Our customers run short pallet shuttles between production and storage and can't staff them.
We want a driverless, laser-navigated low-lift pallet truck for that work.

1. Payload: 1,500 kg at a 600 mm load centre.
2. Pallets: 1,200 mm long, 1,000 to 1,200 mm wide, three runners along the way of entry and no bottom boards across it. Entry is 100 mm high, with 740 mm clear between outer runners and a middle runner up to 160 mm wide. Raise the pallet at least 80 mm off the floor.
3. Size when driving itself: up to 1,900 mm long, narrower than a 1,000 mm pallet, able to pass 2,200 mm doors, turning radius up to 1,700 mm. Empty mass up to 450 kg, for goods lifts.
4. Speed: at least 1.5 m/s loaded, on level, dry indoor concrete.
5. Duty: 20 round trips an hour, 70 m each way, full out and empty back. Four hours per charge; 10 to 80% within 75 minutes. Service life 20,000 hours.
6. Charging: 48 V. Site docks have three flat contacts, one above the other at 39 mm pitch, the middle one 140 mm above the floor. Plug-in charging is also needed.
7. Navigation: no marks in the floor. It must see the building over goods 1,600 mm high, standing or carried.
8. Safety: ISO 3691-4. It travels forks first only over the last metres to a pallet.
9. A person walking with it must be able to take over driving, steering and lifting.
10. Volume: 200 a year, at a middle price.
11. Maker: a truck builder with sheet-metal, welding, machining, coating and assembly shops, and the usual outside suppliers of castings, forgings, plastics, gears, heat treatment, hydraulics and electronics.

---

**What 1,500 kg does to a short truck**

The load's centre lies 909 mm behind the drive wheel, in a wheelbase of 1,295 mm with the forks down. The fork rollers therefore carry 0.70 × 14.7 = 10.3 kN, plus their share of the forks: about 5.5 kN each. The other load cases are rolling with about 1,900 kg, stopping it, and 20 × 20,000 = 400,000 full lifts.

**Lift the forks, leave the body down**

One layout lifts body and forks together over the drive unit. It would lift some 200 kg more each time, and the navigation scanner would rise and fall with the load. I lift only a carriage behind the body's rear wall. A straddle stacker with a mast also loses: it adds legs and height for a lift of 120 mm.

The forks are 170 mm wide and 680 mm over both. That leaves 28 mm from the reflectors on their flanks to each outer runner, and 90 mm to each side of the middle one. Their tops go from 85 to 205 mm, so a pallet with a 100 mm entry rises 105 mm.

**One ram, and rods that keep the forks level**

With level forks the ram carries what it raises: 14.7 kN of load and about 1.5 kN of forks and linkage. A 45 mm ram has 1,590 mm², so it needs 16,200 / 1,590 = 10 MPa; relief is at 14. A ball screw would need its own holding brake and overload protection. The check and relief valves give both here. At 31 mm/s the full lift takes 3.9 s.

As the carriage rises, links to the frame turn a crank by 37°. It pushes a rod in each fork, and the roller arm swings down by the same 120 mm. At the start each rod carries 5.5 kN × 140 / 32 = 24 kN. A 28 x 5 tube, 927 mm between pins, buckles at about 60 kN. The 20 x 25 bushes bear 24,000 / 500 = 48 MPa, which a PTFE-lined bush takes without grease. Bending and the rod's thrust, which stretches the fork, give each fork 1.44 kN m / 17,600 mm³ + 24 kN / 1,850 mm² = 95 MPa, against a yield of 235.

Each end of the ram rocks on a spherical washer, so four guide rollers, 280 mm apart in height, take the carriage's tilting load. I estimate 4.1 kN on each.

**The carriage's welds set the life**

The forks' moment crosses the 25 mm carriage plate from the crank's lugs to the cheeks that hold the guide rollers. A cheek that ended abruptly would concentrate stress at its foot, so it tapers to a 4 mm nose level with the lowered fork tops. The worst weld is at the lugs' noses. With a 20 mm plate I estimate 440,000 full lifts there. That is only 3% spare in stress, too little where a torn lug drops the load. At 25 mm stress falls to (20/25)² = 0.64, and lifts rise 1 / 0.64³ = 3.8 times, to 1.7 million, still to be tested. It costs 13 kg.

**A drive wheel that turns inside 330 mm**

A 1,700 mm turning radius needs about 70° of steering each way. I give the wheel 90°, so that the truck can turn about its load rollers. The frame's webs stand 165 mm from the centreline. A motor beside the wheel loses: with brake and encoder it is 175 mm long, so it would reach 35 + 175 = 210 mm even without gears. I put it above the wheel and join them by two spur stages of 17:76, or 20:1.

- **Traction:** 5 N m × 20 × 0.95 = 95 N m, or 826 N at the 230 mm wheel. Rolling at 0.015 needs 280 N. The peak of 200 N m is for starts. Top speed is 1.8 m/s.
- **Stopping:** the 16 N m spring-applied brake gives 320 N m at the wheel, or 2.8 kN. That is 1.5 m/s² loaded, and 1.1 m from full speed if the tyre grips.
- **Steering:** turning on the spot needs at most 0.8 × 8.3 kN × 58 mm / 4 = 96 N m, with the truck's whole weight counted on the drive wheel. A 1.27 N m motor through 215:1 gives 232 N m after losses of 15%, and 90° takes 1.1 s. With that motor off, a stopping truck could swerve: at the tyre's edge, 35 mm from the steering axis, the 2.8 kN would turn the wheel with 98 N m. So the motor has a spring-applied brake of 1.3 N m, which holds 1.3 × 215 = 280 N m. A crossed-roller slewing ring carries the drive unit.

One wheel on the centreline would let the body roll, so two sprung castors stand 265 mm to each side. They take about 1.4 kN off the drive wheel.

**Looking over the goods, watching the floor**

On the hood the scanner would look into the goods. A twin-tube post lifts its window to 1,872-1,916 mm, above a carried load at 1,705 mm. The cap over it ends in short lips, 14 mm above the window. A back down to the head would, with the pillars, hide about a quarter of the circle, toward the forks; the two pillars alone hide about 9° each.

Two safety scanners at the front corners and a contact edge guard travel. They don't cover the way behind the load, so forks-first speed is held to 0.3 m/s. A camera between the forks, fork-tip photocells and two sprung flaps find the pallet.

For manual work there is a tiller, 122 mm ahead of the steering axis. An encoder passes its angle to the steering motor. A gas spring stands it up when released, which keeps the length within limits.

**Four hours from 48 V**

Electronics draw an estimated 167 W, and the steering brake 8 W while it is held open. Rolling takes (280 + 59) N × 70 m × 20 / 0.75 / 3,600 s = 176 W, and starts and lifts about 41 W: 392 W in all. A 40 Ah lithium iron phosphate pack holds 1.92 kWh; nine tenths of it last 4.4 h. Lead-acid cells used to half their charge would need about 3 kWh, or some 90 kg against 22. At 30 A, 28 Ah take 56 minutes, or 63 if the electronics stay on and draw 3.5 A.

**Processes for 200 a year**

- **Frame, forks and carriage:** laser-cut and bent plate with some sawn sections, welded. Large castings would need patterns for little gain. The slewing ring's seat is machined after welding, when the plate has stopped moving.
- **Gear case:** sand-cast iron. Its wheel boss needs a core, because 46 mm of solid iron beside a 16 mm wall would shrink open. The model's casting is still solid there; the core must be drawn before the pattern is made.
- **Fork toes and roller arms:** investment-cast steel, for their curved and forked shapes.
- **Gears:** 16MnCr5, hobbed and case hardened.
- **Hood:** vacuum-formed from 6 mm ABS, with draft and round edges. An injection mould this large is hard to pay back.
- **Sensor covers and tiller head:** moulded, because they need bosses and thin walls. These moulds are the least certain cost.

Motors, slewing ring, steering gearbox, hydraulics, wheels, castors, battery and sensors are bought.

**Leads across the moving joints**

Drive leads drop through the slewing ring, and the tiller's lead rises through the hollow spindle. Fork leads hang across the truck in five nested loops, which roll as the carriage rises; the two for the fork tips go on through tubes in the forks. Post leads run inside its tubes.

**Assembly and service**

The speaker and the power pack go into the frame first. The fork frame then enters 75 mm low, so that its upper rollers pass between the guide channels, and is raised into them. The link pins and ram follow. The drive unit comes in from below as one group and is screwed on from above. Post, steering motor, panel and battery come next, then deck with tiller, and hood. The steering motor goes in 55 mm high, to bring its pinion over the drive plate. With its brake it then stands above the deck's screw tabs, so the left front tab sits 62 mm further back than the right one. A hatch in the rear wall reaches the plugs behind the panel.

**Check against the brief**

| Need | Verdict |
|---|---|
| 1,500 kg at 600 mm | met by calculation: ram at 10 of 14 MPa, rods at 24 of 60 kN, forks at 95 of 235 MPa; proof load to be tested |
| Pallet entry, 80 mm lift | met: 15 mm above the forks, 105 mm lift |
| Length, width, height | met: 1,697 x 820 x 1,953 mm with screw heads |
| Turning radius | met: about 1,520 mm |
| Mass | to be added up from the parts, and weighed; 401 kg assumed, against 450: 388 after a comparable truck, plus 13 for the thicker plate |
| 1.5 m/s | met: 1.8 m/s |
| Four hours | met by calculation with a new pack: 4.4 h; to be tested. Missed once it fades below 392 W × 4 h / 0.9 = 1.74 kWh, or 91%: a larger pack or a replacement age has to be settled |
| Recharge | met by calculation: 63 minutes with the electronics on |
| 20,000 hours | missed by the load rollers' 6204 bearings: at 2.9 kN each, with the forks up, they last (13.5 / 2.9)³ = 101 million turns, against 28,000 km / 0.232 m = 120 million under load. 6304 bearings would last (16.8 / 2.9)³ = 194 million, in rollers bored to 52 mm for them. The rest to be tested; an estimated 1.7 million full lifts at the lugs' welds, against 400,000 |
| Dock and plug | plug met; dock missed unless it reaches over the bumper: the contacts stand 9 mm behind the bumper's face. Buyer: do your docks reach that far? |
| Sight over goods | met: all round, but for about 9° behind each of the cap's two pillars; the lidar reads the building, so the floor needs no marks |
| ISO 3691-4 | missed while the traction brake has no hand release; the rest to be tested, with braking both full and empty |
| Manual control | met, while there is power |
| Middle price | not costed; parts, moulds and labour have to be priced for 200 a year |

These weak spots remain. The lugs' welds stay open until a fatigue test outlasts 400,000 full lifts, and need a yearly look even then. The forks don't fit 800 mm Euro pallets, which the brief doesn't ask for.

One more could hurt someone. With a flat battery the truck can be neither steered nor released from its brake, and may hold someone pinned: the traction brake needs a hand release that can be reached with the hood on. Its lever and pull cable have to be worked out. The cable must bend within the 22 mm between brake and turntable, follow the drive unit through 90° each way, and still pull lightly.

The model that follows doesn't have this hand release. Next:

1. Work out, draw and check the hand release; the design isn't released without it.
2. Settle the docks with the buyer; trial trucks needn't wait.
3. Change the load rollers to the stronger bearings before the life test.

design.py (build123d, millimetres) builds the pieces and their assembly, and ends with product, the parts list, where each made piece names the folder of its shop programs. Its other words: bodies: what moves as one, the first standing still; joins: how the copies of a body hold; joints: a tree, each at 0 in the pose drawn; stops: copies that meet at the end of a range; loops: pins that close a linkage; couples: gears, screws, belts and cables; rolls: how it runs on the floor; springs: their two ends; cables: drawn only; order: each copy with the way it comes from, and how far; show: about six seconds of the product at work; along: threaded on before the wire is fixed; limbs: a latch, tab or flap that bends as part of its piece; carries: the load of its use; yearly: how many are made in a year; spec: the ratings, loads, sizes and flows of such a product; drives: what moves each axis; tools: tool points with their payload; unit: two parts of one bought reducer or screw; tolerances: datums, sizes and fits that matter, by piece. Part 1 of 5:

FILE: design.py
"""Laser-navigated low-lift pallet truck, 1,500 kg.

x runs from the fork tips to the drive end, with 0 on the rear wall; -y is the truck's right side.
"""
from functools import cache
from math import acos, atan2, cos, degrees, dist, hypot, pi, radians, sin, sqrt, tan

from build123d import *


SIDES = (-1, 1)  # right, left
CLEAR = {3: 3.4, 4: 4.5, 5: 5.5, 6: 6.6, 8: 9, 10: 11, 12: 13.5, 16: 17.5}  # ISO 273 clearance holes
PITCH = {3: 0.5, 4: 0.7, 5: 0.8, 6: 1, 8: 1.25, 10: 1.5, 12: 1.75, 16: 2}  # ISO 261
CAP_HEAD, BUTTON_HEAD = {3: 5.5, 4: 7, 5: 8.5, 6: 10, 8: 13, 10: 16, 12: 18}, {3: 5.7, 4: 7.6, 5: 9.5, 6: 10.5, 8: 14}  # ISO 4762, ISO 7380
SUNK_HEAD = 2.24  # ISO 10642 head, in diameters
CIRCLIP = {8: (7.6, 0.8, 0.3), 14: (13.4, 1, 0.8), 16: (15.2, 1, 1), 20: (19, 1.2, 1.7), 25: (23.9, 1.2, 2.4)}  # DIN 471: groove, thickness, grams
KEY = {14: (5, 5, 3), 20: (6, 6, 3.5), 22: (6, 6, 3.5), 32: (10, 8, 5)}  # DIN 6885: width, height, depth in the shaft
BEARING = {6004: (20, 42, 12, 27), 6005: (25, 47, 12, 32), 6204: (20, 47, 14, 28.6), 6207: (35, 72, 17, 46), 6304: (20, 52, 15, 30.4)}  # bore, outside, width, inner ring
BUSHES = {"Link": (20, 23, 25), "Pivot": (20, 23, 25), "Crank": (25, 28, 25), "Tiller": (16, 18, 10)}  # ISO 3547: bore, outside, length
BUSH_FLANGE = (24, 1)  # of the tiller's bushes
LEAD_IN, PIN_PLAY, PIN_END, GROOVE_PLAY = 0.5, 0.05, 3, 0.1
SEAT_FIT, SEAT_GRIP, BUSH_GRIP = 0.01, 0.02, 0.04  # m5 under a bearing's inner ring, N7 round its outer ring, s6 on a bush
SEAT_PLAY, END_FLOAT, PILOT_PLAY = 0.015, 0.3, 0.03  # H7 round the gearbox's outer rings, their room along the shaft, g6 on a pilot
PANEL_HOLE = 22.5  # IEC 60947-5-1 push buttons
SELF_TAP, SELF_TAP_PILOT = 3.9, 3.1
SHELL_T, DRAFT = 3, 0.75  # of the moulded pieces

# Body
HALF_W, TOP_Z = 390, 720
KNEE_Z, KNEE_R, SHOULDER, EAVE_R = 430, 100, 26, 20
SEAM_X, SEAM_GAP, SKIRT_Z = 190, 2, 205
NOSE_X, NOSE_HALF, NOSE_R, NOSE_LEAN, CORNER = 445, 222, 110, 3, 40
HOOD_T, HOOD_R, HOOD_BLEND, HOOD_DRAFT, HOOD_CROWN = 3.6, 22, 5, 3, 5  # 6 mm sheet, drawn down
WEDGE_Z, WEDGE_HALF, WEDGE_SLOPE, WEDGE_CAMERA = 550, 100, 14, 45
RING_Z, RING_D, RING_W = 420, 180, 9
BUTTON_X, BUTTON_Z = 272, (678, 632, 588)
HOOD_SCREW_X, HOOD_SCREW_Z = 250, (235, 370)
EYE_X, EYE_Z = 120, 682
PORT_X, PORT_Z, PORT_T = (28, 160), (322, 485), 2
PORT_SOCKETS, CHARGE_PORT = ((55, 462), (55, 390), (138, 345)), (68, 345)
CHARGE_BODY, CHARGE_PITCH = (40, 18), 54
VENT_X, VENT_Z, VENT_SLOT = 138, (220, 243, 266), (72, 8)
CONTACT_Z, CONTACT_PITCH, CONTACT_SIZE = 140, 39, (226, 25)
CONTACT_BLOCK, CONTACT_SCREWS, CONTACT_STUDS, CONTACT_LEADS = (250, 120, 12), (230, 96), 100, ((-112, -10), (-96, 18), (-80, -20))
SCANNER_ALONG, SCANNER_Z, SCANNER_PITCH = 140, 188, 36
BUMPER_Z, BUMPER_DEPTH, RAIL_T, BUMPER_LEAD = 72, 17, 3, (-145, 62)
ANTENNA_X, EARTH_SCREW = 270, (175, 100)
HATCH_HALF, HATCH_Z, HATCH_GAP, HATCH_R = 130, (562, 698), 1, 10  # in the rear wall, over the plugs on the panel's back
HATCH_TAB, HATCH_INSET = (30, 34), 13
HATCH_SCREWS = [(0, HATCH_Z[0] + HATCH_INSET), *[(s * 90, HATCH_Z[1] - HATCH_INSET) for s in SIDES]]

# Drive frame
WALL_T, SIDE_T, SKIRT_T, PLATE_T, DECK_T = 8, 8, 5, 10, 10
BASE_Z, BASE_T, BASE_FRONT, BASE_R = 35, 15, 448, 70
BASE_TOP = BASE_Z + BASE_T
HOUSING_X = SEAM_X - SEAM_GAP
LOW_GATE, HIGH_GATE = (312, 280), (162, 545)  # the carriage's openings in the rear wall: half width, height
WEB_IN = 165
WEB_OUT, WEB_HEEL, WEB_FRONT = WEB_IN + PLATE_T, 76, 402
WHEEL_BAY, CASTOR_BAY = (128, 420, 160), 76
DRIVE_PLATE_X, DRIVE_PLATE_T = (132, 412), 15
SHELF_Z, SHELF_FRONT = 300, 296
CASTOR_X, CASTOR_Y, CASTOR_H, CASTOR_TRAIL, CASTOR_D, CASTOR_HOLES = 295, 265, 160, 28, 75, (56, 80)
CASTOR_AXLE, CASTOR_PIVOT, CASTOR_STOP, CASTOR_SWING = (-CASTOR_TRAIL, CASTOR_D / 2), (20, 66), (20, 90), (-1, 13)  # 12 of travel, 1 of it taken up on a level floor
CASTOR_SPRING_Z, CASTOR_PLATE_T, CASTOR_SHELF_REAR = (82, CASTOR_H - 26), 7, 254
DECK_SCREW_Y, TAB = 150, 30
DECK_SCREWS = [(212, -DECK_SCREW_Y), (212, DECK_SCREW_Y), (362, -DECK_SCREW_Y), (300, DECK_SCREW_Y)]  # the left front one leaves the steering motor its way in

# Forks, 680 over both: for ISO 6780 pallets 1,000 to 1,200 wide on three runners, open below and entered along the runners.
# They do not take the 800 wide Euro pallet, nor a pallet with bottom boards across their way.
FORK_L, FORK_W, FORK_T, FORK_BEND, FORK_Y = 1200, 170, 6, 8, 255
FORK_Z, FORK_TOP, LIFT = 10, 85, 120
TOE_L, TOE_HALF, TOE_RISE, PHOTOCELL_Z = 114, 58, 12, 50
CARRIAGE_BACK, CARRIAGE_T, CARRIAGE_HALF, CARRIAGE_TOP = -4, 25, 340, 555
CARRIAGE_X = CARRIAGE_BACK - CARRIAGE_T
TOE_X = CARRIAGE_X - FORK_L + TOE_L
REFLECTOR_X = -685
FLAP_Y, FLAP_Z, FLAP_T, FLAP_ANGLE = (78, 170, 290), (100, 150, 285), 0.6, 12
FLAP_SCREW_Y, FLAP_SCREW_Z, FLAP_BEND, FLAP_SENSOR = (195, 265), 272, 253, (205, 135)
PALLET_SWITCH = (30, 40)  # it sees the flap 15 of the pallet's travel before the plate does
PALLET_CAMERA_Z, ROD_WINDOW = 200, 60
CONDUIT_D, CONDUIT_WALL, CONDUIT_Z = 10, 1.5, 66
CONDUIT_Y = FORK_Y - FORK_W / 2 + FORK_T + CONDUIT_D / 2

# Lift guide and ram
GUIDE_X, GUIDE_SECTION, GUIDE_ROLLER_Z = 42, (65, 30, 6), (275, 555)  # standard mast profile for 52.5 mm rollers
GUIDE_L, GUIDE_LEAD = 170, 21  # each roller has its own channel; the upper rollers go in through the gap between the two
GUIDE_Z = [z - GUIDE_LEAD for z in GUIDE_ROLLER_Z]
CHEEK_IN, CHEEK_T, SHIM = 119, 12, 1  # shims are picked for 0.2 of side play
CHEEK_FOOT, RIB_NOSE = FORK_TOP, 4  # cheeks and shaft lugs run out on the carriage plate in a low nose
BRIDGE_T, BRIDGE_X, BRIDGE_IN, BRIDGE_OUT, GLAND_H = 8, (20, 64), 24, 96, 22
FRAME_BRIDGE_Z, CARRIAGE_BRIDGE_Z, LOOP_Z = HIGH_GATE[1], 380, 350
GLANDS = {"camera": (54, 36), "right pallet": (32, 48), "right toe": (54, 60), "left toe": (32, 72), "left pallet": (54, 84)}  # x, and the radius of the lead's loop
RAM_X, RAM_D, RAM_PORT_Z = 98, 45, 150
BALL_R, BALL_D, BALL_H, BALL_STACK, BUFFER_T = 17, 24, 4.6, 8, 3  # DIN 6319 spherical washer and seat for M12
SEAT_SECTION, YOKE_SECTION, YOKE_X, YOKE_Z = (50, 40), (60, 40), 66, 335
SEAT_TOP, YOKE_FRONT = BASE_TOP + SEAT_SECTION[1], YOKE_X + YOKE_SECTION[0]
RAM_Z, BALL_CENTRE = SEAT_TOP + BALL_STACK, BALL_H - sqrt(BALL_R ** 2 - 6.5 ** 2)
RAM_L, RAM_FLOOR, RAM_COLLAR, RAM_GLAND, RAM_THREAD = YOKE_Z - BALL_STACK - RAM_Z, 26, 30, 60, 22
LIMIT_Y, LIMIT_T, LIMIT_LEAD, SWITCH_GAP = -105, 4, 3, 1.5
LIMIT_Z = (YOKE_Z + LIMIT_LEAD, YOKE_Z + YOKE_SECTION[1] + LIFT - LIMIT_LEAD)  # the yoke's edges pass them just before each end
PACK_X, PACK_Y, PACK_Z, PACK_PITCH, PACK_PORT = 132, 222, 452, 56, (102, 428)

# Linkage, as (x, z)
CRANK, CRANK_LONG, CRANK_SHORT, LINK_TOP = (40, 103), (182, 52), (24, -44), (208, 235)
ARM_PIVOT, ARM_ROLLER, ARM_LUG = (-875, 27), (-140, 10), (12, 32)
LINK_FOOT = (CRANK[0] + CRANK_LONG[0], CRANK[1] + CRANK_LONG[1])
ROD_HEAD = (CRANK[0] + CRANK_SHORT[0], CRANK[1] + CRANK_SHORT[1])
ROD_TAIL = (ARM_PIVOT[0] + ARM_LUG[0], ARM_PIVOT[1] + ARM_LUG[1])
ROLLER = (ARM_PIVOT[0] + ARM_ROLLER[0], ARM_PIVOT[1] + ARM_ROLLER[1])
LEVER_T, LINK_T, LINK_W, JAW_GAP = 25, 12, 40, 26
JAW_W, EYE_R = JAW_GAP + 2 * LINK_T, 15.5
CRANK_TUBE, CRANK_WALL, CRANK_HALF, CRANK_SEAT, LUG_IN, LUG_T = 45, 9, 287, 27, 288, 15
ROD_TUBE, ROD_WALL, ROD_THREAD, ROD_PITCH, EYE_L = 28, 5, 22, 1.5, 50
CLEVIS_BAR, CLEVIS_NOSE, CLEVIS_SLOT, CLEVIS_L, CLEVIS_R, LOCKNUT_H = (JAW_W, 30), 18, 52, 80, 9, 11
STUD_X, STUD_L, STUD_SPIGOT, STUD_THREAD = -80, 88, 15, 70
ROLLER_D, ROLLER_W, ARM_CHEEK, ARM_HALF, ARM_BOSS = 74, 93, (49, 65), 66, 34
PIVOT_D, PIVOT_L, PIVOT_BOSS, SPRING_PIN = 20, FORK_W - 1, (56, 36, 12), (5, 30)  # the pin ends inside the fork's flanks
PIVOT_BOSS_Y = FORK_W / 2 - FORK_T - PIVOT_BOSS[2] / 2
PIN_GRIPS = {"link": (20, JAW_W + 1), "axle": (20, 2 * ARM_CHEEK[1] + 0.5), "shaft": (25, 2 * (LUG_IN + LUG_T) + 1),
             "tiller": (16, 64.5), "strut": (8, 64.5)}  # diameter, length between the circlips

# Drive unit. Its pieces have y up and z along the axles, from the wheel's middle
STEER_X, WHEEL_D, WHEEL_W = 280, 230, 70
MODULE, BACKLASH, PINION_TEETH, GEAR_TEETH = 2, 0.12, 17, 76
STAGE = MODULE * (PINION_TEETH + GEAR_TEETH) / 2
AXLE_H = WHEEL_D / 2
LAY_H, MOTOR_H = AXLE_H + STAGE, AXLE_H + 2 * STAGE
CASE_R, CASE_ROOM_R, CASE_TOP, CASE_TOP_HALF, CASE_KNEE, CASE_LID, CASE_TOP_STOCK = 94, 80, 373, 74, 230, 29, 4
CASE_BOSS, MOTOR_FACE, CASE_BACK, CASE_FLOOR, CASE_FACE, COVER_T = 8, 32, 38, 54, 98, 19
CASE_DRAFT, ROOM_DRAFT, BOSS_D, MOTOR_D, MOTOR_PILOT, MOTOR_PCD, MOTOR_FLANGE = 1, 1.5, 94, 130, 60, 145, 14
SEAL_D, SEAL_W, MAIN_SEAT, SEAT_SHOULDER, RELIEF = 62, 7, 18, 3.5, 1
COVER_SEATS = ((6304, AXLE_H), (6004, LAY_H))
COVER_SCREWS = [(s * x, y) for s in SIDES for x, y in ((33, 36), (79, 81), (86, 165), (83, 250), (70, 335))]
COVER_DOWELS, OIL_PLUGS, BREATHER = [(s * 87, 207) for s in SIDES], ((55, 145), (0, 44)), (0, 332)  # level and drain
COVER_SLIP, DOWEL_POSITION = 6.02, 0.03  # an oversize reamer, so that the cover slides on its dowels; the zone for each hole's axis
HANGER_SCREWS, HANGER_DOWELS, STEER_DOWEL = [(s * 32, z) for s in SIDES for z in (54, 84)], [(s * 52, 70) for s in SIDES], (10, 24)
HUB_Z, WHEEL_GEAR_Z, OUTPUT_HUB, LAY_TEETH_Z, FAST_GEAR_Z = (-33, 6), (56, 76), 18, (55, 78), (80, 94)
WHEEL_TAPER, WHEEL_NOSE = 1 / 10, HUB_Z[0] + 2  # the wheel's cone ends at the case's boss, and leads the lip seal on
WHEEL_THREAD, COVER_THREAD, HANGER_THREAD, MOTOR_THREAD, DOWEL_DEPTH = (12, 28), (6, 16), (10, 19), (8, 13), 10
MOTOR_TAIL, BRAKE_HUB, BRAKE_TAIL, BRAKE_PCD, ENCODER_PITCH = -94, (-120, -96), -126, 84, 54
KEYS = {"wheel": (32, -13, 28), "output": (32, 57, 36), "lay": (22, 89, 16), "motor": (14, 87, 12), "brake": (14, -108, 20), "steer": (20, 11, 18)}  # shaft, middle, length

# Steering
TURNTABLE_R, TURNTABLE_T, RING_H, RING_LIFT, RING_SEAT = 116, 14, 26, 5, (180, 1)
RING_TEETH, STEER_TEETH, STEER_ANGLE, STEER_FACE = 123, 20, 55, 22
RING_OUTER_PCD, RING_INNER_PCD, RING_PILOT, RING_SCREWS = 204, 150, 130, 8
RING_FOOT = CASE_TOP + TURNTABLE_T
DRIVE_PLATE_Z = RING_FOOT + RING_LIFT + RING_H - RING_SEAT[1]
DRIVE_PLATE_TOP = DRIVE_PLATE_Z + DRIVE_PLATE_T
STEER_CENTRES = MODULE * (RING_TEETH + STEER_TEETH) / 2
PINION_AT = (STEER_X + STEER_CENTRES * cos(radians(STEER_ANGLE)), STEER_CENTRES * sin(radians(STEER_ANGLE)))
PINION_Z, GEARBOX_PILOT, GEARBOX_PITCH, GEARBOX_H, SERVO_H, SERVO_PITCH = RING_FOOT + 2, 80, 71, 100, 112, 49.5
SERVO_BRAKE = 35  # what the spring-applied brake adds to the steering motor's height
GEARS = {"output": (GEAR_TEETH, 32, WHEEL_GEAR_Z[1] - WHEEL_GEAR_Z[0], OUTPUT_HUB), "lay": (GEAR_TEETH, 22, FAST_GEAR_Z[1] - FAST_GEAR_Z[0], CASE_FACE - FAST_GEAR_Z[1]),
         "motor": (PINION_TEETH, 14, FAST_GEAR_Z[1] - FAST_GEAR_Z[0], 0), "steer": (STEER_TEETH, 20, STEER_FACE, 0)}  # teeth, bore, face, hub
GEAR_HUB_D = {"output": 50, "lay": 32}
GEAR_GRIP = {"output": 0.04, "lay": 0.03, "motor": 0.02, "steer": 0.03}  # shrunk on: each grips twice its peak torque, and its key only backs it
CENTRE_SWITCH, TARGET_H, CABLE_WELL = (STEER_X, -RING_OUTER_PCD / 2), 3, (155, -138)  # one raised screw head is the switch's target

# Post
POST_X, POST_Y, POST_TUBE, POST_TOP = 125, 92, (50, 40, 3, 4), 1780
POST_IN, POST_OUT = POST_Y - POST_TUBE[1] / 2, POST_Y + POST_TUBE[1] / 2
POST_REAR, POST_FRONT = POST_X - POST_TUBE[0] / 2, POST_X + POST_TUBE[0] / 2
FOOT_SIZE, FOOT_TOP, FOOT_T, FOOT_SCREWS = (98, 252), 860, 4, (60, 80)
CASE_Z, SCREEN_FRONT, SCREEN_HALF = (1290, 1527), 210, 121
SCREEN_Z, SCREEN_SIZE, SCREEN_GLASS, VESA = 1446, (232, 152, 30), (217, 136), 75  # 10.1 inch, VESA 75
BACK_T, BACK_SCREW_Z = 2, (1305, 1512)
BACK_SCREWS, CASE_SCREWS = [(s * POST_Y, z) for s in SIDES for z in BACK_SCREW_Z], [(s * 56, SCREEN_Z + k * 56) for s in SIDES for k in SIDES]
LIGHT_Z, LIGHT_SIZE, LIGHT_H, LIGHT_T, LIGHT_BASE_T = 1600, (50, 360), (26, 16), 1.6, 2
DOME_SIZE, DOME_PITCH = (46, 338), 349
LED_BOARD, LED_PITCH, LIGHT_LEAD = (30, 300), 288, -158
BOARD_T = 1.6
HEAD_X, HEAD_HALF, HEAD_T, HEAD_TOP, HEIGHT = (72, 215), 78, 6, 1868, 1950
HEAD_Z = POST_TOP + HEAD_T
WING_X, WING_TOP = (96, 188), 1824
POD_X, POD_HALF, POD_Z, POD_CAMERA_Z, POD_CHIN = 256, 63, (1754, 1876), 1822, 18
CAP_T, CAP_FRONT, CAP_LIP = 3, 252, 20
POD_REAR, POD_SCREWS = HEAD_X[1] + CAP_T, [(s * 46, z) for s in SIDES for z in (1770, 1856)]
LIDAR_X, LIDAR_D, LIDAR_SCREWS = 168, 76, ((0, 28), (0, -28), (-28, 0))
PILLAR_X, PILLAR_Y, PILLAR_D, PILLAR_L, PILLAR_THREAD = 104, 56, 14, HEIGHT - CAP_T - HEAD_Z, (6, 16)
SHELL_SCREWS = [(x, s * 63) for x in (87, 200) for s in SIDES]
SPOT_X, SPOT_PITCH, SPOT_LEAD_Y, LINE_LAMP = 188, 62, 44, (171, 93)
LINE_TILT, LINE_SCREW = 35, 24  # the red lines fall 1,300 to each side
CAMERA_SIZE, CAMERA_PITCH, CAMERA_NOSE, CAMERA_EAR, CAMERA_RECESS = (80, 22, 28), 96, 10, 2.5, 5

# Tiller. The arm's pieces have z along the arm, from its pivot
TILLER_X, TILLER_Z, TILLER_LEAN, TILLER_SWING = 402, 785, 6, 90
ARM_W, ARM_T, ARM_Z, ARM_DEPTH = 64, 3, (45, 435), (46, 19.5)  # the steel arm runs on inside the head
ARM_SLOPE = (ARM_DEPTH[0] - ARM_DEPTH[1]) / (ARM_Z[1] - ARM_Z[0])
DISC_D, DISC_T, DISC_Z, EAR_Y, EAR_T = 76, 8, TOP_Z + 2, 21.5, 12
TAIL_SIZE, STOP_Y = (58, 20), 50
HOUSING_D, HOUSING_L, HOUSING_FLANGE, HOUSING_PCD, ENCODER_PCD = 62, 58, (90, 10), 78, 54.5
SPINDLE_BORE, SPINDLE_TAIL, HOUSING_BORE, ENCODER_THREAD, COLLAR_Z = 12, 32, 41, (3, 9), -28
STRUT_FOOT, STRUT_TOP = (24, -24), 250  # at the low stop 450 N give 13 N m against 9 of weight
GRIP_HALF, GRIP_T, GRIP_Z, HUB_SIZE, HUB_FOOT, HEAD_END = 190, 32, (335, 520), (62, 76), 325, 548
SWITCHES_Z, THROTTLE_Z, TILLER_KEYS = 465, 534, ((-12, 482), (12, 482), (0, 508))
THROTTLE_SWING, BELLY_TRAVEL, BELLY_GAP = 35, 6, 2
NECK_SCREW_Y, NECK_SCREW_Z = 14, (350, 420)
GRIP_SCREWS = [(s * y, z) for s in SIDES for y, z in ((75, 385), (120, 505))]

# Electrics. Units: place, then length, width, height
PANEL_X, PANEL_T, PANEL_HALF, PANEL_TOP, PANEL_TOE, PANEL_BOLT = 172, 4, 160, 690, 203, (192, 148)
PANEL_FRONT = {"Traction driver": ((-62, 500), (130, 100, 48)), "Steering driver": ((78, 500), (90, 100, 38)),
               "Computer": ((-62, 630), (140, 110, 50)), "Safety controller": ((82, 630), (90, 100, 56))}
PANEL_REAR = {"Converter": ((70, 562), (100, 64, 30)), "Ethernet switch": ((-80, 640), (82, 70, 26))}
SHELF_UNITS = {"Main contactor": ((222, 222), (56, 40, 62)), "Pump contactor": ((222, 308), (56, 40, 62)),
               "Fuse holder": ((274, 250), (80, 28, 30)), "Speaker": ((45, 290), (70, 62, 40))}
NOSE_UNITS = {"Charge contactor": ((365, -222), (56, 40, 62)), "Charge fuse": ((312, -265), (80, 28, 30)), "Precharge relay": ((365, 222), (56, 40, 40))}  # on the castors' shelves
UNIT_EAR, UNIT_EAR_T, SOCKET_H, RELAY_ROW, PANEL_SLOT = 6, 4, 8, 34, (-70, 562)
IO_AT, IO_BOARD, IO_PITCH, SPACER_H = (70, 648), (120, 80), (110, 70), 8
IO_ROWS = {31: ("left bar", "left line", "spot", "ring", "right line", "right bar", "valve", "pump"),
           -31: ("speaker", "left pallet", "left toe", "right toe", "right pallet", "lift top", "lift foot", "CAN")}
IO_PLUGS = {"supply": (-52, 0), **{name: (12.5 * (k - 3.5), row) for row, names in IO_ROWS.items() for k, name in enumerate(names)}}
PLUG_H, LED_PLUG = 7, (0, -134)
GROMMETS = {"Skirt": (8, SKIRT_T), "Spot": (7, HEAD_T), "Screen": (18, POST_TUBE[2]), "Light": (10, POST_TUBE[2] + LIGHT_BASE_T)}  # hole, wall
BATTERY_X, BATTERY_Y, BATTERY_H, BATTERY_SCREWS = (16, 270), (-335, -180), 355, ((284, -215), (284, -300))
BATTERY_KNEE, BATTERY_STEP = 212, 24  # above its knee the case follows the shoulder, and steps back from the hood's buttons

SUB = Mode.SUBTRACT


# Sketch and placing helpers

def outline(*corners):
    """A flat face through corners (u, v) or (u, v, radius)."""
    with BuildSketch() as face:
        Polygon(*[corner[:2] for corner in corners], align=None)
        for u, v, *radius in corners:
            if radius:
                fillet(face.vertices().sort_by_distance((u, v, 0))[0], radius[0])
    return face.sketch


def both_sides(*corners):
    """Corners on the +u side, then their mirror images on the way back."""
    return [*corners, *[(-u, *rest) for u, *rest in reversed(corners)]]


def band(thickness, *corners):
    """The section of a bent strip. Its right face runs through the corners, with their radii on that face."""
    points = [Vector(*corner[:2]) for corner in corners]
    ways = [(b - a).normalized() for a, b in zip(points, points[1:])]
    other = []
    for corner, point, before, after in zip(corners, points, [ways[0], *ways], [*ways, ways[-1]]):
        at = point + (before + after).rotate(Axis.Z, 90) * (thickness / (1 + before.dot(after)))
        step = -thickness if before.cross(after).Z > 0 else thickness
        other.append((at.X, at.Y, *[radius + step for radius in corner[2:]]))
    return outline(*corners, *reversed(other))


def lever(*eyes):
    """The outline that wraps eyes (u, v, radius), given anticlockwise."""
    pairs = list(zip(eyes, [*eyes[1:], eyes[0]]))
    normals = [degrees(atan2(b[1] - a[1], b[0] - a[0]) - acos((a[2] - b[2]) / dist(a[:2], b[:2]))) for a, b in pairs]
    with BuildSketch() as face:
        with BuildLine():
            for (a, b), normal, before in zip(pairs, normals, [normals[-1], *normals]):
                CenterArc(a[:2], a[2], before, (normal - before) % 360)
                Line(*[Vector(*eye[:2]) + Vector(eye[2], 0).rotate(Axis.Z, normal) for eye in (a, b)])
        make_face()
    return face.sketch


@cache
def gear_outline(teeth):
    """Involute teeth of 20 degrees, the first on +x."""
    pitch_r = MODULE * teeth / 2
    base_r, tip_r, root_r = pitch_r * cos(radians(20)), pitch_r + MODULE, pitch_r - 1.25 * MODULE
    start_r = max(base_r, root_r)

    def flank(r, middle, side):
        pressure = acos(min(base_r / r, 1))
        half = (pi * MODULE / 2 - BACKLASH) / (2 * pitch_r) + tan(radians(20)) - radians(20) - tan(pressure) + pressure
        return r * cos(middle + side * half), r * sin(middle + side * half)

    with BuildSketch() as face:
        with BuildLine():
            for k in range(teeth):
                middle = 2 * pi * k / teeth
                for side in SIDES:
                    ThreePointArc(*[flank(r, middle, side) for r in (start_r, (start_r + tip_r) / 2, tip_r)])
                    if root_r < base_r:
                        Line(flank(root_r, middle, side), flank(base_r, middle, side))
                RadiusArc(flank(tip_r, middle, 1), flank(tip_r, middle, -1), tip_r)
                RadiusArc(flank(root_r, middle + 2 * pi / teeth, -1), flank(root_r, middle, 1), root_r)
        make_face()
    return face.sketch


def block(x, y, z, mode=Mode.ADD):
    """A box between pairs of coordinates; a single number is a size about 0."""
    spans = [sorted(s) if isinstance(s, tuple) else (-s / 2, s / 2) for s in (x, y, z)]
    with Locations(tuple(low for low, _ in spans)):
        Box(*[high - low for low, high in spans], align=Align.MIN, mode=mode)


def rod(d, z0, z1, mode=Mode.ADD):
    """A cylinder along z."""
    with Locations((0, 0, (z0 + z1) / 2)):
        Cylinder(d / 2, abs(z1 - z0), mode=mode)


def holes(d, *places):
    """Round holes in the sketch."""
    with Locations(*places):
        Circle(d / 2, mode=SUB)


def sunk_holes(d, depth, *places):
    """Holes for ISO 10642 screws, from the places down their z."""
    with Locations(*places):
        CounterSinkHole(CLEAR[d] / 2, SUNK_HEAD * d / 2, depth, 90)


def tapped_holes(d, thread, *places):
    """Blind threads from the places down their z, drilled three pitches deeper."""
    core, depth = d - PITCH[d], thread + 3 * PITCH[d]
    with Locations(*places):
        rod(d, -thread, 0, SUB)
        rod(core, -depth, 0, SUB)
        with Locations((0, 0, -depth)):
            Cone(0, core / 2, 0.3 * core, align=(Align.CENTER, Align.CENTER, Align.MAX), mode=SUB)


def well(d, depth, mode=SUB):
    """A moulded hole down from z = 0, d across at its floor."""
    Cone(d / 2, d / 2 + depth * tan(radians(DRAFT)), depth, align=(Align.CENTER, Align.CENTER, Align.MAX), mode=mode)


def screw_boss(height):
    """A moulded boss for a tapping screw, with its mouth on z = 0."""
    upright, spread = (Align.CENTER, Align.CENTER, Align.MIN), height * tan(radians(DRAFT))
    Cone(SELF_TAP, SELF_TAP + spread, height, align=upright)
    Cone(SELF_TAP_PILOT / 2 + 0.1, SELF_TAP_PILOT / 2 + 0.1 - spread, height, align=upright, mode=SUB)


def lead_in(d, z, way):
    """The chamfer at the mouth of a bore of d at z, which opens toward way (1 or -1)."""
    with Locations((0, 0, z - way * LEAD_IN / 2)):
        Cone(*(d / 2, d / 2 + LEAD_IN)[::way], LEAD_IN, mode=SUB)


def shaft_profile(*steps):
    """Half the section of a shaft of steps (diameter, from, to), with both ends chamfered."""
    points = [(d / 2, z) for d, *ends in steps for z in ends]
    (r0, z0), (r1, z1) = points[0], points[-1]
    return outline((0, z0), (r0 - LEAD_IN, z0), (r0, z0 + LEAD_IN), *points[1:-1], (r1, z1 - LEAD_IN), (r1 - LEAD_IN, z1), (0, z1))


def groove(d, z0):
    """The step of a circlip groove that begins at z0."""
    return CIRCLIP[d][0], z0, z0 + CIRCLIP[d][1] + GROOVE_PLAY


def key_plane(name):
    """The floor of a shaft's keyway, on its +x side."""
    d, middle, _ = KEYS[name]
    return Plane((d / 2 - KEY[d][2], 0, middle), x_dir=(0, 0, 1), z_dir=(1, 0, 0))


def key_outline(name):
    d, _, length = KEYS[name]
    with BuildSketch() as face:
        SlotOverall(length, KEY[d][0])
    return face.sketch


def eye_seat(name, at, half):
    """The bore of a bush through a plate 2 * half thick, with a lead-in on the right face."""
    with Locations(sideways(at, 0, -1)):
        rod(BUSHES[name][1], -half, half, SUB)
        lead_in(BUSHES[name][1], half, 1)


def keyway_top(d):
    """How far a hub's keyway reaches from the axis."""
    return d / 2 + KEY[d][1] - KEY[d][2] + 0.3


def grid(pitch_u, pitch_v, u=0, v=0):
    return [(u + a * pitch_u / 2, v + b * pitch_v / 2) for a in SIDES for b in SIDES]


def circle(d, count, start=0, u=0, v=0):
    turns = [radians(start + 360 * k / count) for k in range(count)]
    return [(u + d / 2 * cos(turn), v + d / 2 * sin(turn)) for turn in turns]


def facing(at, way, across=None):
    """A place with its z along way."""
    return Plane(at, x_dir=across, z_dir=way).location


def sideways(at, y, side):
    """A place at (x, z) and y, with its z toward that side."""
    return facing((at[0], y, at[1]), (0, side, 0), (1, 0, 0))


def flank_place(x, z, side):
    """A place on the rear housing's side or shoulder, z outward."""
    slope = radians(SHOULDER) if z > KNEE_Z else 0
    return facing((x, side * (HALF_W - (z - KNEE_Z) * tan(slope)), z), (0, side * cos(slope), sin(slope)), (1, 0, 0))


def hood_place(x, z, side):
    """The same on the hood, whose sides draw in toward the front."""
    seam = Pos(SEAM_X, side * HALF_W, 0)
    return seam * Rot(0, 0, -side * HOOD_DRAFT) * seam.inverse() * flank_place(x, z, side)


def nose_x(z):
    return NOSE_X - (z - SKIRT_Z) * tan(radians(NOSE_LEAN))


def nose_place(z, slope):
    """A place on the hood's front, z outward and rising by slope."""
    return facing((nose_x(z), 0, z), (cos(radians(slope)), 0, sin(radians(slope))), (0, 1, 0))


def corner_place(along, z, side):
    """A place on the skirt's slanted corner, along from its front face, z outward."""
    turn = radians(CORNER)
    at = (SKIRT_FRONT - along * sin(turn), side * (NOSE_HALF + along * cos(turn)), z)
    return facing(at, (cos(turn), side * sin(turn), 0), (-side * sin(turn), cos(turn), 0))


def flange_place(y, z, side):
    """A place on the tiller arm's front (1) or rear (-1) face, z outward."""
    return facing((side * (ARM_DEPTH[0] - (z - ARM_Z[0]) * ARM_SLOPE), y, z), (side, 0, ARM_SLOPE), (0, 1, 0))


def body_half(z):
    return HALF_W - max(z - KNEE_Z, 0) * tan(radians(SHOULDER))


SKIRT_FRONT = NOSE_X - SEAM_GAP
SKIRT_SIDE = HALF_W - 6
SKIRT_CORNER_X = SKIRT_FRONT - (SKIRT_SIDE - NOSE_HALF) * tan(radians(CORNER))
RING_PLACE = nose_place(RING_Z, NOSE_LEAN)
WEDGE_PLACE = nose_place(WEDGE_Z, -WEDGE_SLOPE)
CAMERA_PLACE = WEDGE_PLACE * Pos(0, WEDGE_CAMERA, 0)
DRIVE = facing((STEER_X, 0, 0), (0, -1, 0), (1, 0, 0))
TILLER = Pos(TILLER_X, 0, TILLER_Z) * Rot(0, -TILLER_LEAN, 0)
STRUT_FROM = Vector(TILLER_X + STRUT_FOOT[0], 0, TILLER_Z + STRUT_FOOT[1])
STRUT_TO = (TILLER * Pos(0, 0, STRUT_TOP)).position
STRUT_L = (STRUT_TO - STRUT_FROM).length
STRUT_STROKE = STRUT_L - ((TILLER * Rot(0, TILLER_SWING, 0) * Pos(0, 0, STRUT_TOP)).position - STRUT_FROM).length
SWIVEL_STOPS = [(TILLER_X + (TAIL_SIZE[1] + CAP_HEAD[8]) / 2, s * STOP_Y) for s in SIDES]
RING_DOWEL, MOTOR_SCREWS = circle(RING_OUTER_PCD, 1, 180 / RING_SCREWS)[0], circle(MOTOR_PCD, 4, 45)
HOUSING_TOP = TOP_Z - DECK_T
HOUSING_FOOT = HOUSING_TOP - HOUSING_L


# Drive frame: one weldment

def make_rear_wall():
    with BuildPart() as wall:
        with BuildSketch(Plane.YZ):
            add(outline(*both_sides((HIGH_GATE[0], HIGH_GATE[1], 10), (HIGH_GATE[0], LOW_GATE[1], 10), (*LOW_GATE, 10), (LOW_GATE[0], BASE_Z), (HALF_W, BASE_Z),
                                    (HALF_W, KNEE_Z, KNEE_R), (body_half(TOP_Z), TOP_Z, EAVE_R))))
            add(hatch_outline(0), mode=SUB)
        extrude(amount=WALL_T)
    return wall.part


def hatch_outline(gap):
    return outline(*both_sides((HATCH_HALF - gap, HATCH_Z[0] + gap, HATCH_R - gap), (HATCH_HALF - gap, HATCH_Z[1] - gap, HATCH_R - gap)))


def make_hatch():
    """It lies flush, since the carriage rises past it."""
    with BuildPart() as hatch:
        with BuildSketch(Plane.YZ):
            add(hatch_outline(HATCH_GAP))
        extrude(amount=WALL_T)
        sunk_holes(6, WALL_T, *[facing((0, y, z), (-1, 0, 0)) for y, z in HATCH_SCREWS])
    return hatch.part


def make_hatch_tab():
    """Its +y end laps the wall."""
    with BuildPart() as tab:
        with BuildSketch():
            with Locations((0, HATCH_TAB[1] / 2 - 12)):
                RectangleRounded(*HATCH_TAB, 5)
            holes(6, (0, 0))
        extrude(amount=WALL_T)
    return tab.part


def side_plate(side):
    with BuildPart() as plate:
        with BuildSketch(Plane.YZ.offset(WALL_T)):
            add(band(SIDE_T, (HALF_W, BASE_TOP), (HALF_W, KNEE_Z, KNEE_R), (body_half(TOP_Z), TOP_Z, EAVE_R), (WEB_OUT, TOP_Z)))
        extrude(amount=HOUSING_X - WALL_T)
        if side < 0:
            mirror(about=Plane.XZ, mode=Mode.REPLACE)
        with Locations(flank_place(EYE_X, EYE_Z, side)):
            rod(CLEAR[16], -SIDE_T, 0, SUB)
        if side < 0:
            with Locations(*[flank_place(x, z, side) for x, z in PORT_SOCKETS]):
                rod(PANEL_HOLE, -SIDE_T, 0, SUB)
            with Locations(flank_place(*CHARGE_PORT, side)):
                block(CHARGE_BODY[0] + 1, CHARGE_BODY[1] + 1, (-SIDE_T, 0), SUB)
                with GridLocations(CHARGE_PITCH, 0, 2, 1):
                    rod(4, -SIDE_T, 0, SUB)
        else:
            with BuildSketch(*[Plane(flank_place(VENT_X, z, side)) for z in VENT_Z]):
                SlotOverall(*VENT_SLOT)
            extrude(amount=-SIDE_T, mode=SUB)
    return plate.part


def make_right_side_plate():
    return side_plate(-1)


def make_left_side_plate():
    return side_plate(1)


def make_roof():
    with BuildPart() as roof:
        with BuildSketch():
            add(outline((WALL_T, -WEB_OUT), (HOUSING_X, -WEB_OUT), (HOUSING_X, WEB_OUT), (WALL_T, WEB_OUT)))
            holes(CLEAR[10], *grid(*FOOT_SCREWS, POST_X))
            holes(32, *[(POST_X, s * POST_Y) for s in SIDES])
        extrude(amount=PLATE_T)
    return roof.part


def make_base_plate():
    gate, slot = LOW_GATE[0], 68
    with BuildPart() as base:
        with BuildSketch():
            half = [(WEB_HEEL, gate, 8), (WALL_T, gate), (WALL_T, HALF_W), (BASE_FRONT, HALF_W, BASE_R)]
            add(outline(*half, *[(x, -y, *r) for x, y, *r in reversed(half)]))
            with Locations(((WHEEL_BAY[0] + WHEEL_BAY[1]) / 2, 0)):
                RectangleRounded(WHEEL_BAY[1] - WHEEL_BAY[0], 2 * WHEEL_BAY[2], 30, mode=SUB)
            with Locations(*[(CASTOR_X / 2, s * FORK_Y) for s in SIDES]):  # the crank's arms swing here
                Rectangle(CASTOR_X, slot, mode=SUB)
            holes(2 * CASTOR_BAY, *[(CASTOR_X, s * CASTOR_Y) for s in SIDES])
            holes(BALL_D + 2, (RAM_X, 0))
        extrude(amount=BASE_T)
    return base.part


def skirt_line():
    """The skirt's outer face, from the right side round to the left."""
    half = [(SKIRT_FRONT, NOSE_HALF, NOSE_R), (SKIRT_CORNER_X, SKIRT_SIDE, 45), (HOUSING_X + 0.3, HALF_W)]
    return [(x, -y, *r) for x, y, *r in reversed(half)] + half


def make_skirt():
    with BuildPart() as skirt:
        with BuildSketch(Plane.XY.offset(BASE_TOP)):
            add(band(SKIRT_T, *skirt_line()))
        extrude(amount=SKIRT_Z - SEAM_GAP - BASE_TOP)
        with BuildSketch(Plane.YZ.offset(SKIRT_FRONT)):
            with Locations(*grid(*CONTACT_SCREWS, 0, CONTACT_Z)):
                Circle(CLEAR[5] / 2)
            with Locations(*[(y, CONTACT_Z + v) for y, v in CONTACT_LEADS]):
                Circle(18 / 2)
            with Locations(BUMPER_LEAD):
                Circle(GROMMETS["Skirt"][0] / 2)
            with Locations(EARTH_SCREW):
                Circle(6 / 2)
        extrude(amount=-SKIRT_T, mode=SUB)
        with Locations(*[corner_place(SCANNER_ALONG, SCANNER_Z, s) for s in SIDES]):
            rod(14, -SKIRT_T, 0, SUB)
            with GridLocations(SCANNER_PITCH, 0, 2, 1):
                rod(CLEAR[4], -SKIRT_T, 0, SUB)
    return skirt.part


def rail_line(offset):
    return [(20, -HALF_W - offset), *[(BASE_FRONT + offset, s * (HALF_W + offset), BASE_R + offset) for s in SIDES], (20, HALF_W + offset)]


def make_bumper_rail():
    with BuildPart() as rail:
        with BuildSketch(Plane.XY.offset(BASE_Z)):
            add(band(RAIL_T, *rail_line(RAIL_T)))
        extrude(amount=BUMPER_Z - BASE_Z)
        with Locations(facing((BASE_FRONT, *BUMPER_LEAD), (1, 0, 0))):
            rod(14, 0, RAIL_T, SUB)
    return rail.part


def make_web():
    """Carries two guide channels, the drive plate, the shelves and the deck. Both webs have the power pack's holes."""
    roof_z = TOP_Z - PLATE_T
    with BuildPart() as web:
        with BuildSketch(Plane.XZ):
            add(outline((WEB_HEEL, BASE_TOP), (WEB_FRONT, BASE_TOP), (WEB_FRONT, DRIVE_PLATE_TOP + 100), (WEB_FRONT - 20, roof_z),
                        (WALL_T, roof_z), (WALL_T, GUIDE_Z[0] - 5), (WEB_HEEL, GUIDE_Z[0] - 5, 15)))
            for x, z, length, height in ((255, 230, 220, 80), (275, 360, 170, 70), (295, 568, 130, 220), (130, 650, 70, 70)):
                with Locations((x, z)):
                    RectangleRounded(length, height, 20, mode=SUB)
            holes(CLEAR[8], *[(PACK_X + s * PACK_PITCH / 2, PACK_Z) for s in SIDES])
            holes(26, PACK_PORT)
        extrude(amount=PLATE_T / 2, both=True)
    return web.part


def make_guide_channel():
    width, depth, wall = GUIDE_SECTION
    with BuildPart() as channel:
        with BuildSketch():
            add(outline(*both_sides((width / 2, 0), (width / 2, depth), (width / 2 - wall, depth), (width / 2 - wall, wall))))
        extrude(amount=GUIDE_L)
    return channel.part


def make_seat_bar():
    with BuildPart() as bar:
        with BuildSketch():
            Rectangle(SEAT_SECTION[0], 2 * WEB_IN)
            holes(CLEAR[12], (RAM_X - WEB_HEEL - SEAT_SECTION[0] / 2, 0))
        extrude(amount=SEAT_SECTION[1])
    return bar.part


def drive_plate_blank(stock):
    """With stock in the bores of the two pilots."""
    with BuildPart() as plate:
        with BuildSketch():
            add(outline((DRIVE_PLATE_X[0], -WEB_IN), (DRIVE_PLATE_X[1], -WEB_IN, 8), (DRIVE_PLATE_X[1], WEB_IN, 8), (DRIVE_PLATE_X[0], WEB_IN)))
            holes(RING_PILOT - 2 * stock, (STEER_X, 0))
            holes(CLEAR[8], *circle(RING_INNER_PCD, RING_SCREWS, 180 / RING_SCREWS, STEER_X))
            holes(GEARBOX_PILOT - 2 * stock, PINION_AT)
            holes(6, *grid(GEARBOX_PITCH, GEARBOX_PITCH, *PINION_AT))
            holes(8, *[(PANEL_BOLT[0], s * PANEL_BOLT[1]) for s in SIDES])
            holes(12, CENTRE_SWITCH)
            holes(16, CABLE_WELL)
        extrude(amount=DRIVE_PLATE_T)
    return plate.part


def make_drive_plate():
    """The slewing ring's seat is faced, and both pilots are bored, once the frame is welded."""
    blank = drive_plate_blank(0)
    with BuildPart() as plate:
        add(blank)
        with Locations((STEER_X, 0)):
            rod(RING_SEAT[0], 0, RING_SEAT[1], SUB)
            lead_in(RING_PILOT, RING_SEAT[1], -1)
    return plate.part

def shelf(side):
    """Carries the battery on the right and the contactors on the left; the link's lug hangs under it."""
    inner = HALF_W - SIDE_T
    edge = [hood_place(x, SHELF_Z, 1) * Pos(0, 0, -HOOD_T - SIDE_T) for x in (SEAM_X, SHELF_FRONT - 30)]
    with BuildPart() as plate:
        with BuildSketch():
            add(outline((WALL_T, WEB_OUT), (SHELF_FRONT, WEB_OUT), (SHELF_FRONT, inner - 40), *[(p.position.X, p.position.Y) for p in reversed(edge)], (HOUSING_X, inner), (WALL_T, inner)))
            if side < 0:
                holes(8, *[(x, -y) for x, y in BATTERY_SCREWS])
            else:
                holes(4, *[(x, y + s * (size[0] / 2 + UNIT_EAR)) for (x, y), size in SHELF_UNITS.values() for s in SIDES])
                with Locations((VENT_X, inner - 45)):  # sound and air pass to the vents
                    RectangleRounded(100, 60, 12, mode=SUB)
        extrude(amount=PLATE_T)
        if side < 0:
            mirror(about=Plane.XZ, mode=Mode.REPLACE)
    return plate.part


def make_battery_shelf():
    return shelf(-1)


def make_contactor_shelf():
    return shelf(1)


def make_castor_shelf():
    """Both shelves have the holes of the units that stand on them."""
    rear = CASTOR_SHELF_REAR
    corner = [corner_place(along, 0, 1) * Pos(0, 0, -SKIRT_T) for along in (55, 185)]
    with BuildPart() as plate:
        with BuildSketch():
            add(outline((rear, WEB_OUT), (WEB_FRONT, WEB_OUT), *[(p.position.X, p.position.Y) for p in corner], (rear, corner[1].position.Y)))
            holes(8, *grid(*CASTOR_HOLES, CASTOR_X, CASTOR_Y))
            holes(4, *sorted({(x, abs(y) + s * (size[0] / 2 + UNIT_EAR)) for (x, y), size in NOSE_UNITS.values() for s in SIDES}))
        extrude(amount=PLATE_T / 2, both=True)
    return plate.part


def make_link_lug():
    """It stands ahead of the side plate, so that its bush and pin go in straight from outside."""
    top = SHELF_Z - PLATE_T - LINK_TOP[1]
    with BuildPart() as lug:
        with BuildSketch(Plane.XZ):
            add(outline(*both_sides((20, -24, 20), (30, top))))
        extrude(amount=LEVER_T / 2, both=True)
        eye_seat("Link", (0, 0), LEVER_T / 2)
    return lug.part


def make_deck_tab():
    with BuildPart() as tab:
        with BuildSketch():
            Rectangle(TAB, 2 * (WEB_IN - DECK_SCREW_Y))
            holes(8, (0, 0))
        extrude(amount=PLATE_T)
    return tab.part


def make_hood_bracket():
    pitch = HOOD_SCREW_Z[1] - HOOD_SCREW_Z[0]
    with BuildPart() as bracket:
        with BuildSketch():
            RectangleRounded(TAB, pitch + TAB, 5)
            holes(6, *[(0, s * pitch / 2) for s in SIDES])
        extrude(amount=SIDE_T)
    return bracket.part


def make_sensor_strip():
    pitch = LIMIT_Z[1] - LIMIT_Z[0]
    with BuildPart() as strip:
        with BuildSketch():
            RectangleRounded(TAB, pitch + TAB, 5)
            holes(12, *[(0, s * pitch / 2) for s in SIDES])
        extrude(amount=LIMIT_T)
    return strip.part


# Covers

def hood_core():
    """The hood's shape, less its edge radius all round."""
    knee = KNEE_Z - HOOD_R * tan(radians(SHOULDER / 2))
    flank = outline((HALF_W - HOOD_R, 100), (HALF_W - HOOD_R, knee, KNEE_R - HOOD_R), (HALF_W - HOOD_R - 400 * tan(radians(SHOULDER)), knee + 400), (-500, knee + 400), (-500, 100))
    half = NOSE_HALF - HOOD_R * tan(radians(CORNER / 2))
    plan = outline(*both_sides((half, -HOOD_R, NOSE_R - HOOD_R), (half + 300, -HOOD_R - 300 * tan(radians(CORNER))), (half + 300, -500)))
    with BuildPart() as core:
        block((SEAM_X - 40, 600), 1000, (SKIRT_Z - 40, TOP_Z + HOOD_CROWN - HOOD_R))
        left = Solid.extrude((Plane.YZ * flank).face(), (700, 0, 0)).rotate(Axis((SEAM_X, HALF_W, 0), (0, 0, 1)), -HOOD_DRAFT)
        add(left, mode=Mode.INTERSECT)
        add(left.mirror(Plane.XZ), mode=Mode.INTERSECT)
        up = (-sin(radians(NOSE_LEAN)), 0, cos(radians(NOSE_LEAN)))
        with BuildSketch(Plane((NOSE_X, 0, SKIRT_Z), x_dir=(0, -1, 0), z_dir=up)):
            add(plan)
        extrude(amount=700, both=True, mode=Mode.INTERSECT)
    return core.part


def wedge_core():
    """The wedge that houses the tiller's bearing and a camera, less the edge radius."""
    with BuildPart() as core:
        with BuildSketch(Plane.XY.offset(WEDGE_Z - 30)):
            add(outline(*[(x, s * (WEDGE_HALF - HOOD_R + (NOSE_X - x) * tan(radians(HOOD_DRAFT)))) for x, s in ((360, -1), (500, -1), (500, 1), (360, 1))]))
        extrude(amount=TOP_Z + HOOD_CROWN - HOOD_R - WEDGE_Z + 30.5)
        split(bisect_by=Plane(WEDGE_PLACE).offset(-HOOD_R), keep=Keep.BOTTOM)
    return core.part


@cache
def hood_body(inset):
    """All that lies inside the hood's outer face, less inset."""
    grown = [core.solid().offset_3d(None, HOOD_R - inset) for core in (hood_core(), wedge_core())]
    with BuildPart() as body:
        for solid in grown:
            add(solid)
        fillet(new_edges(*grown, combined=body.part), HOOD_BLEND + inset)
    return body.part


def camera_window():
    with BuildSketch(Plane(CAMERA_PLACE)) as window:
        RectangleRounded(CAMERA_SIZE[0] + 2, CAMERA_SIZE[1] + 2, 7)
    return window.sketch


def make_hood():
    outside, room = hood_body(0), hood_body(HOOD_T)
    with BuildPart() as hood:
        add(outside)
        add(room, mode=SUB)
        block((SEAM_X, 600), 1000, (SKIRT_Z, TOP_Z), Mode.INTERSECT)
        with Locations(*[hood_place(BUTTON_X, z, s) for z in BUTTON_Z for s in SIDES]):
            rod(PANEL_HOLE, -2 * HOOD_T, 1, SUB)
        with Locations(*[hood_place(HOOD_SCREW_X, z, s) for z in HOOD_SCREW_Z for s in SIDES]):
            rod(CLEAR[6], -2 * HOOD_T, 1, SUB)
        with Locations(RING_PLACE * Pos(0, (RING_D - RING_W) / 2)):
            rod(6, -2 * HOOD_T, 1, SUB)
        extrude(camera_window(), amount=2 * HOOD_T, both=True, mode=SUB)
    return hood.part


def make_deck():
    """Fills the hood's open top. Two screw heads on it end the tiller's swivel at 90 degrees each way."""
    opening = section(hood_body(HOOD_T + 1), Plane.XY.offset(TOP_Z), mode=Mode.PRIVATE).translate((0, 0, -TOP_Z))
    with BuildPart() as deck:
        with BuildSketch():
            add(opening)
            with Locations((SEAM_X, 0)):
                Rectangle(200, 800, align=(Align.MAX, Align.CENTER), mode=SUB)
            holes(8, *SWIVEL_STOPS)
            holes(34, (TILLER_X, 0))
            holes(PANEL_HOLE, (ANTENNA_X, 0))
            holes(CLEAR[8], *DECK_SCREWS)
        extrude(amount=DECK_T)
        sunk_holes(6, DECK_T, *[(x, y, DECK_T) for x, y in circle(HOUSING_PCD, 4, 45, TILLER_X)])
    return deck.part


def make_camera_holder():
    """Bonded inside the hood's wedge."""
    with BuildPart() as holder:
        with BuildSketch():
            RectangleRounded(CAMERA_PITCH + 16, CAMERA_SIZE[1] + 14, 6)
            RectangleRounded(CAMERA_SIZE[0] + 1, CAMERA_SIZE[1] + 1, 6.5, mode=SUB)
            holes(SELF_TAP_PILOT, *[(s * CAMERA_PITCH / 2, 0) for s in SIDES])
        extrude(amount=CAMERA_NOSE + CAMERA_RECESS - HOOD_T)
    return holder.part


def make_port_plate():
    outer = HALF_W + PORT_T
    knee = KNEE_Z + PORT_T * tan(radians(SHOULDER / 2))
    with BuildPart() as plate:
        with BuildSketch(Plane.YZ.offset(PORT_X[0])):
            add(band(PORT_T, (-outer + (PORT_Z[1] - knee) * tan(radians(SHOULDER)), PORT_Z[1]), (-outer, knee, KNEE_R + PORT_T), (-outer, PORT_Z[0])))
        extrude(amount=PORT_X[1] - PORT_X[0])
        with Locations(*[flank_place(x, z, -1) for x, z in PORT_SOCKETS]):
            rod(PANEL_HOLE, -1, PORT_T + 1, SUB)
        with Locations(flank_place(*CHARGE_PORT, -1)):
            block(CHARGE_BODY[0] + 1, CHARGE_BODY[1] + 1, (0, PORT_T), SUB)
            with GridLocations(CHARGE_PITCH, 0, 2, 1):
                rod(CLEAR[4], 0, PORT_T, SUB)
    return plate.part


# Fork frame: one weldment

def make_fork():
    half, corner = FORK_W / 2, FORK_BEND + FORK_T
    with BuildPart() as fork:
        with BuildSketch(Plane.YZ.offset(TOE_X)):
            add(band(FORK_T, *both_sides((half, FORK_Z), (half, FORK_TOP, corner))))
        extrude(amount=CARRIAGE_X - TOE_X)
        with Locations(sideways(ARM_PIVOT, 0, 1)):
            rod(PIVOT_D, -half, half, SUB)
    return fork.part


def pivot_boss_blank():
    length, height, thickness = PIVOT_BOSS
    foot = FORK_Z - ARM_PIVOT[1]
    with BuildPart() as boss:
        with BuildSketch(Plane.XZ):
            add(outline(*both_sides((length / 2, foot), (length / 2, foot + height, 12))))
        extrude(amount=thickness / 2, both=True)
    return boss.part


def make_pivot_boss():
    """Thickens the fork's wall under the roller arm's pin, and takes the spring pin that locks it."""
    blank = pivot_boss_blank()
    with BuildPart() as boss:
        add(blank)
        with Locations(sideways((0, 0), 0, 1)):
            rod(PIVOT_D, -PIVOT_BOSS[2], PIVOT_BOSS[2], SUB)
        rod(SPRING_PIN[0], -PIVOT_BOSS[1], PIVOT_BOSS[1], SUB)
    return boss.part


def toe_body(inset):
    half, corner = FORK_W / 2 - inset, FORK_BEND + FORK_T - inset
    with BuildPart() as body:
        with BuildSketch():
            add(outline(*[(-u, v, *r) for v, u, *r in both_sides((half, -30), (half, 25, 60), (TOE_HALF - inset, TOE_L - inset, 26 - inset))]))
        extrude(amount=FORK_TOP - inset)
        fillet([edge for edge in body.edges().group_by(Axis.Z)[-1] if edge.center().X < 29], corner)
    return body.part


def toe_casting():
    outside, room = toe_body(0), toe_body(FORK_T)
    with BuildPart() as toe:
        add(outside)
        add(room, mode=SUB)
        with BuildSketch(Plane.XZ):
            add(outline((0, FORK_Z), (0, FORK_TOP + 1), (-TOE_L - 1, FORK_TOP + 1), (-TOE_L - 1, FORK_Z + TOE_RISE), (-TOE_L / 2, FORK_Z)))
        extrude(amount=FORK_W, both=True, mode=Mode.INTERSECT)
    return toe.part


def make_fork_toe():
    casting = toe_casting()
    with BuildPart() as toe:
        add(casting)
        with Locations(facing((-TOE_L, 0, PHOTOCELL_Z), (-1, 0, 0))):
            rod(18, -FORK_T, 0, SUB)
    return toe.part


def make_carriage_plate():
    notch, under = ROD_WINDOW / 2, FORK_TOP - FORK_T
    with BuildPart() as plate:
        with BuildSketch(Plane.YZ):
            add(outline(*both_sides((FORK_Y - FORK_W / 2 - 10, BASE_Z), (FORK_Y - FORK_W / 2, FORK_Z), (FORK_Y - notch, FORK_Z), (FORK_Y - notch, under, 8),
                                    (FORK_Y + notch, under, 8), (FORK_Y + notch, FORK_Z), (CARRIAGE_HALF, FORK_Z), (CARRIAGE_HALF, KNEE_Z, 40),
                                    (CARRIAGE_HALF - (CARRIAGE_TOP - KNEE_Z) * tan(radians(SHOULDER)), CARRIAGE_TOP, 20))))
            holes(5, *[(s * y, FLAP_SCREW_Z) for y in FLAP_SCREW_Y for s in SIDES])
            holes(PALLET_SWITCH[0], *[(s * FLAP_SENSOR[0], FLAP_SENSOR[1]) for s in SIDES])
            holes(4, *[(s * CAMERA_PITCH / 2, PALLET_CAMERA_Z) for s in SIDES])
            holes(CONDUIT_D + 0.5, *[(s * CONDUIT_Y, CONDUIT_Z) for s in SIDES])
            with Locations((0, PALLET_CAMERA_Z)):
                RectangleRounded(CAMERA_SIZE[0] + 1, CAMERA_SIZE[1] + 1, 6.5, mode=SUB)
        extrude(amount=CARRIAGE_T)
    return plate.part


def make_cheek():
    """Passes through the rear wall and carries two guide rollers and the yoke. Its foot tapers down behind the crank tube, and takes up the forks' moment by degrees."""
    root, neck, top = CARRIAGE_BACK, HIGH_GATE[1] - LIFT - 5, GUIDE_ROLLER_Z[1] + 30
    with BuildPart() as cheek:
        with BuildSketch(Plane.XZ):
            add(outline((root, CHEEK_FOOT), (root + RIB_NOSE, CHEEK_FOOT), (YOKE_X, 200, 30), (YOKE_X, YOKE_Z, 8), (YOKE_FRONT, YOKE_Z), (YOKE_FRONT, YOKE_Z + 50, 10),
                        (YOKE_X, top, 15), (WALL_T + 6, top, 15), (WALL_T + 6, neck, 8), (root, neck)))
            holes(16, *[(GUIDE_X, z) for z in GUIDE_ROLLER_Z])
        extrude(amount=CHEEK_T / 2, both=True)
    return cheek.part


def make_yoke():
    with BuildPart() as yoke:
        with BuildSketch():
            Rectangle(YOKE_SECTION[0], 2 * CHEEK_IN)
            holes(CLEAR[12], (RAM_X - YOKE_X - YOKE_SECTION[0] / 2, 0))
        extrude(amount=YOKE_SECTION[1])
    return yoke.part


def make_fork_conduit():
    with BuildPart() as conduit:
        with BuildSketch():
            Circle(CONDUIT_D / 2)
            Circle(CONDUIT_D / 2 - CONDUIT_WALL, mode=SUB)
        extrude(amount=CARRIAGE_BACK - TOE_X)
    return conduit.part


def cable_bridge(rear, end, side):
    """Holds the glands at one end of the leads' loops across the lift."""
    with BuildPart() as bridge:
        with BuildSketch():
            add(outline(*[(x, side * y) for x, y in ((rear, BRIDGE_IN), (BRIDGE_X[1], BRIDGE_IN), (BRIDGE_X[1], end), (rear, end))[::side]]))
            holes(12, *[(x, side * y) for x, y in GLANDS.values()])
        extrude(amount=BRIDGE_T)
    return bridge.part


def make_frame_bridge():
    return cable_bridge(WALL_T, BRIDGE_OUT, -1)


def make_carriage_bridge():
    return cable_bridge(BRIDGE_X[0], CHEEK_IN, 1)


def make_shaft_lug():
    """Carries the crank, and runs down the plate as a rib beside the rod's window. The fillet round its nose stays under the rear wall's gate at full lift."""
    root, top = CARRIAGE_BACK - CRANK[0], 50
    with BuildPart() as lug:
        with BuildSketch(Plane.XZ):
            add(outline((root, -90), (root + 16, -90, 8), (-12, -26, 10), (27, -26, 24), (27, 24, 22), (-20, 28, 30), (root + RIB_NOSE, top), (root, top)))
            holes(PIN_GRIPS["shaft"][0], (0, 0))
        extrude(amount=LUG_T / 2, both=True)
    return lug.part
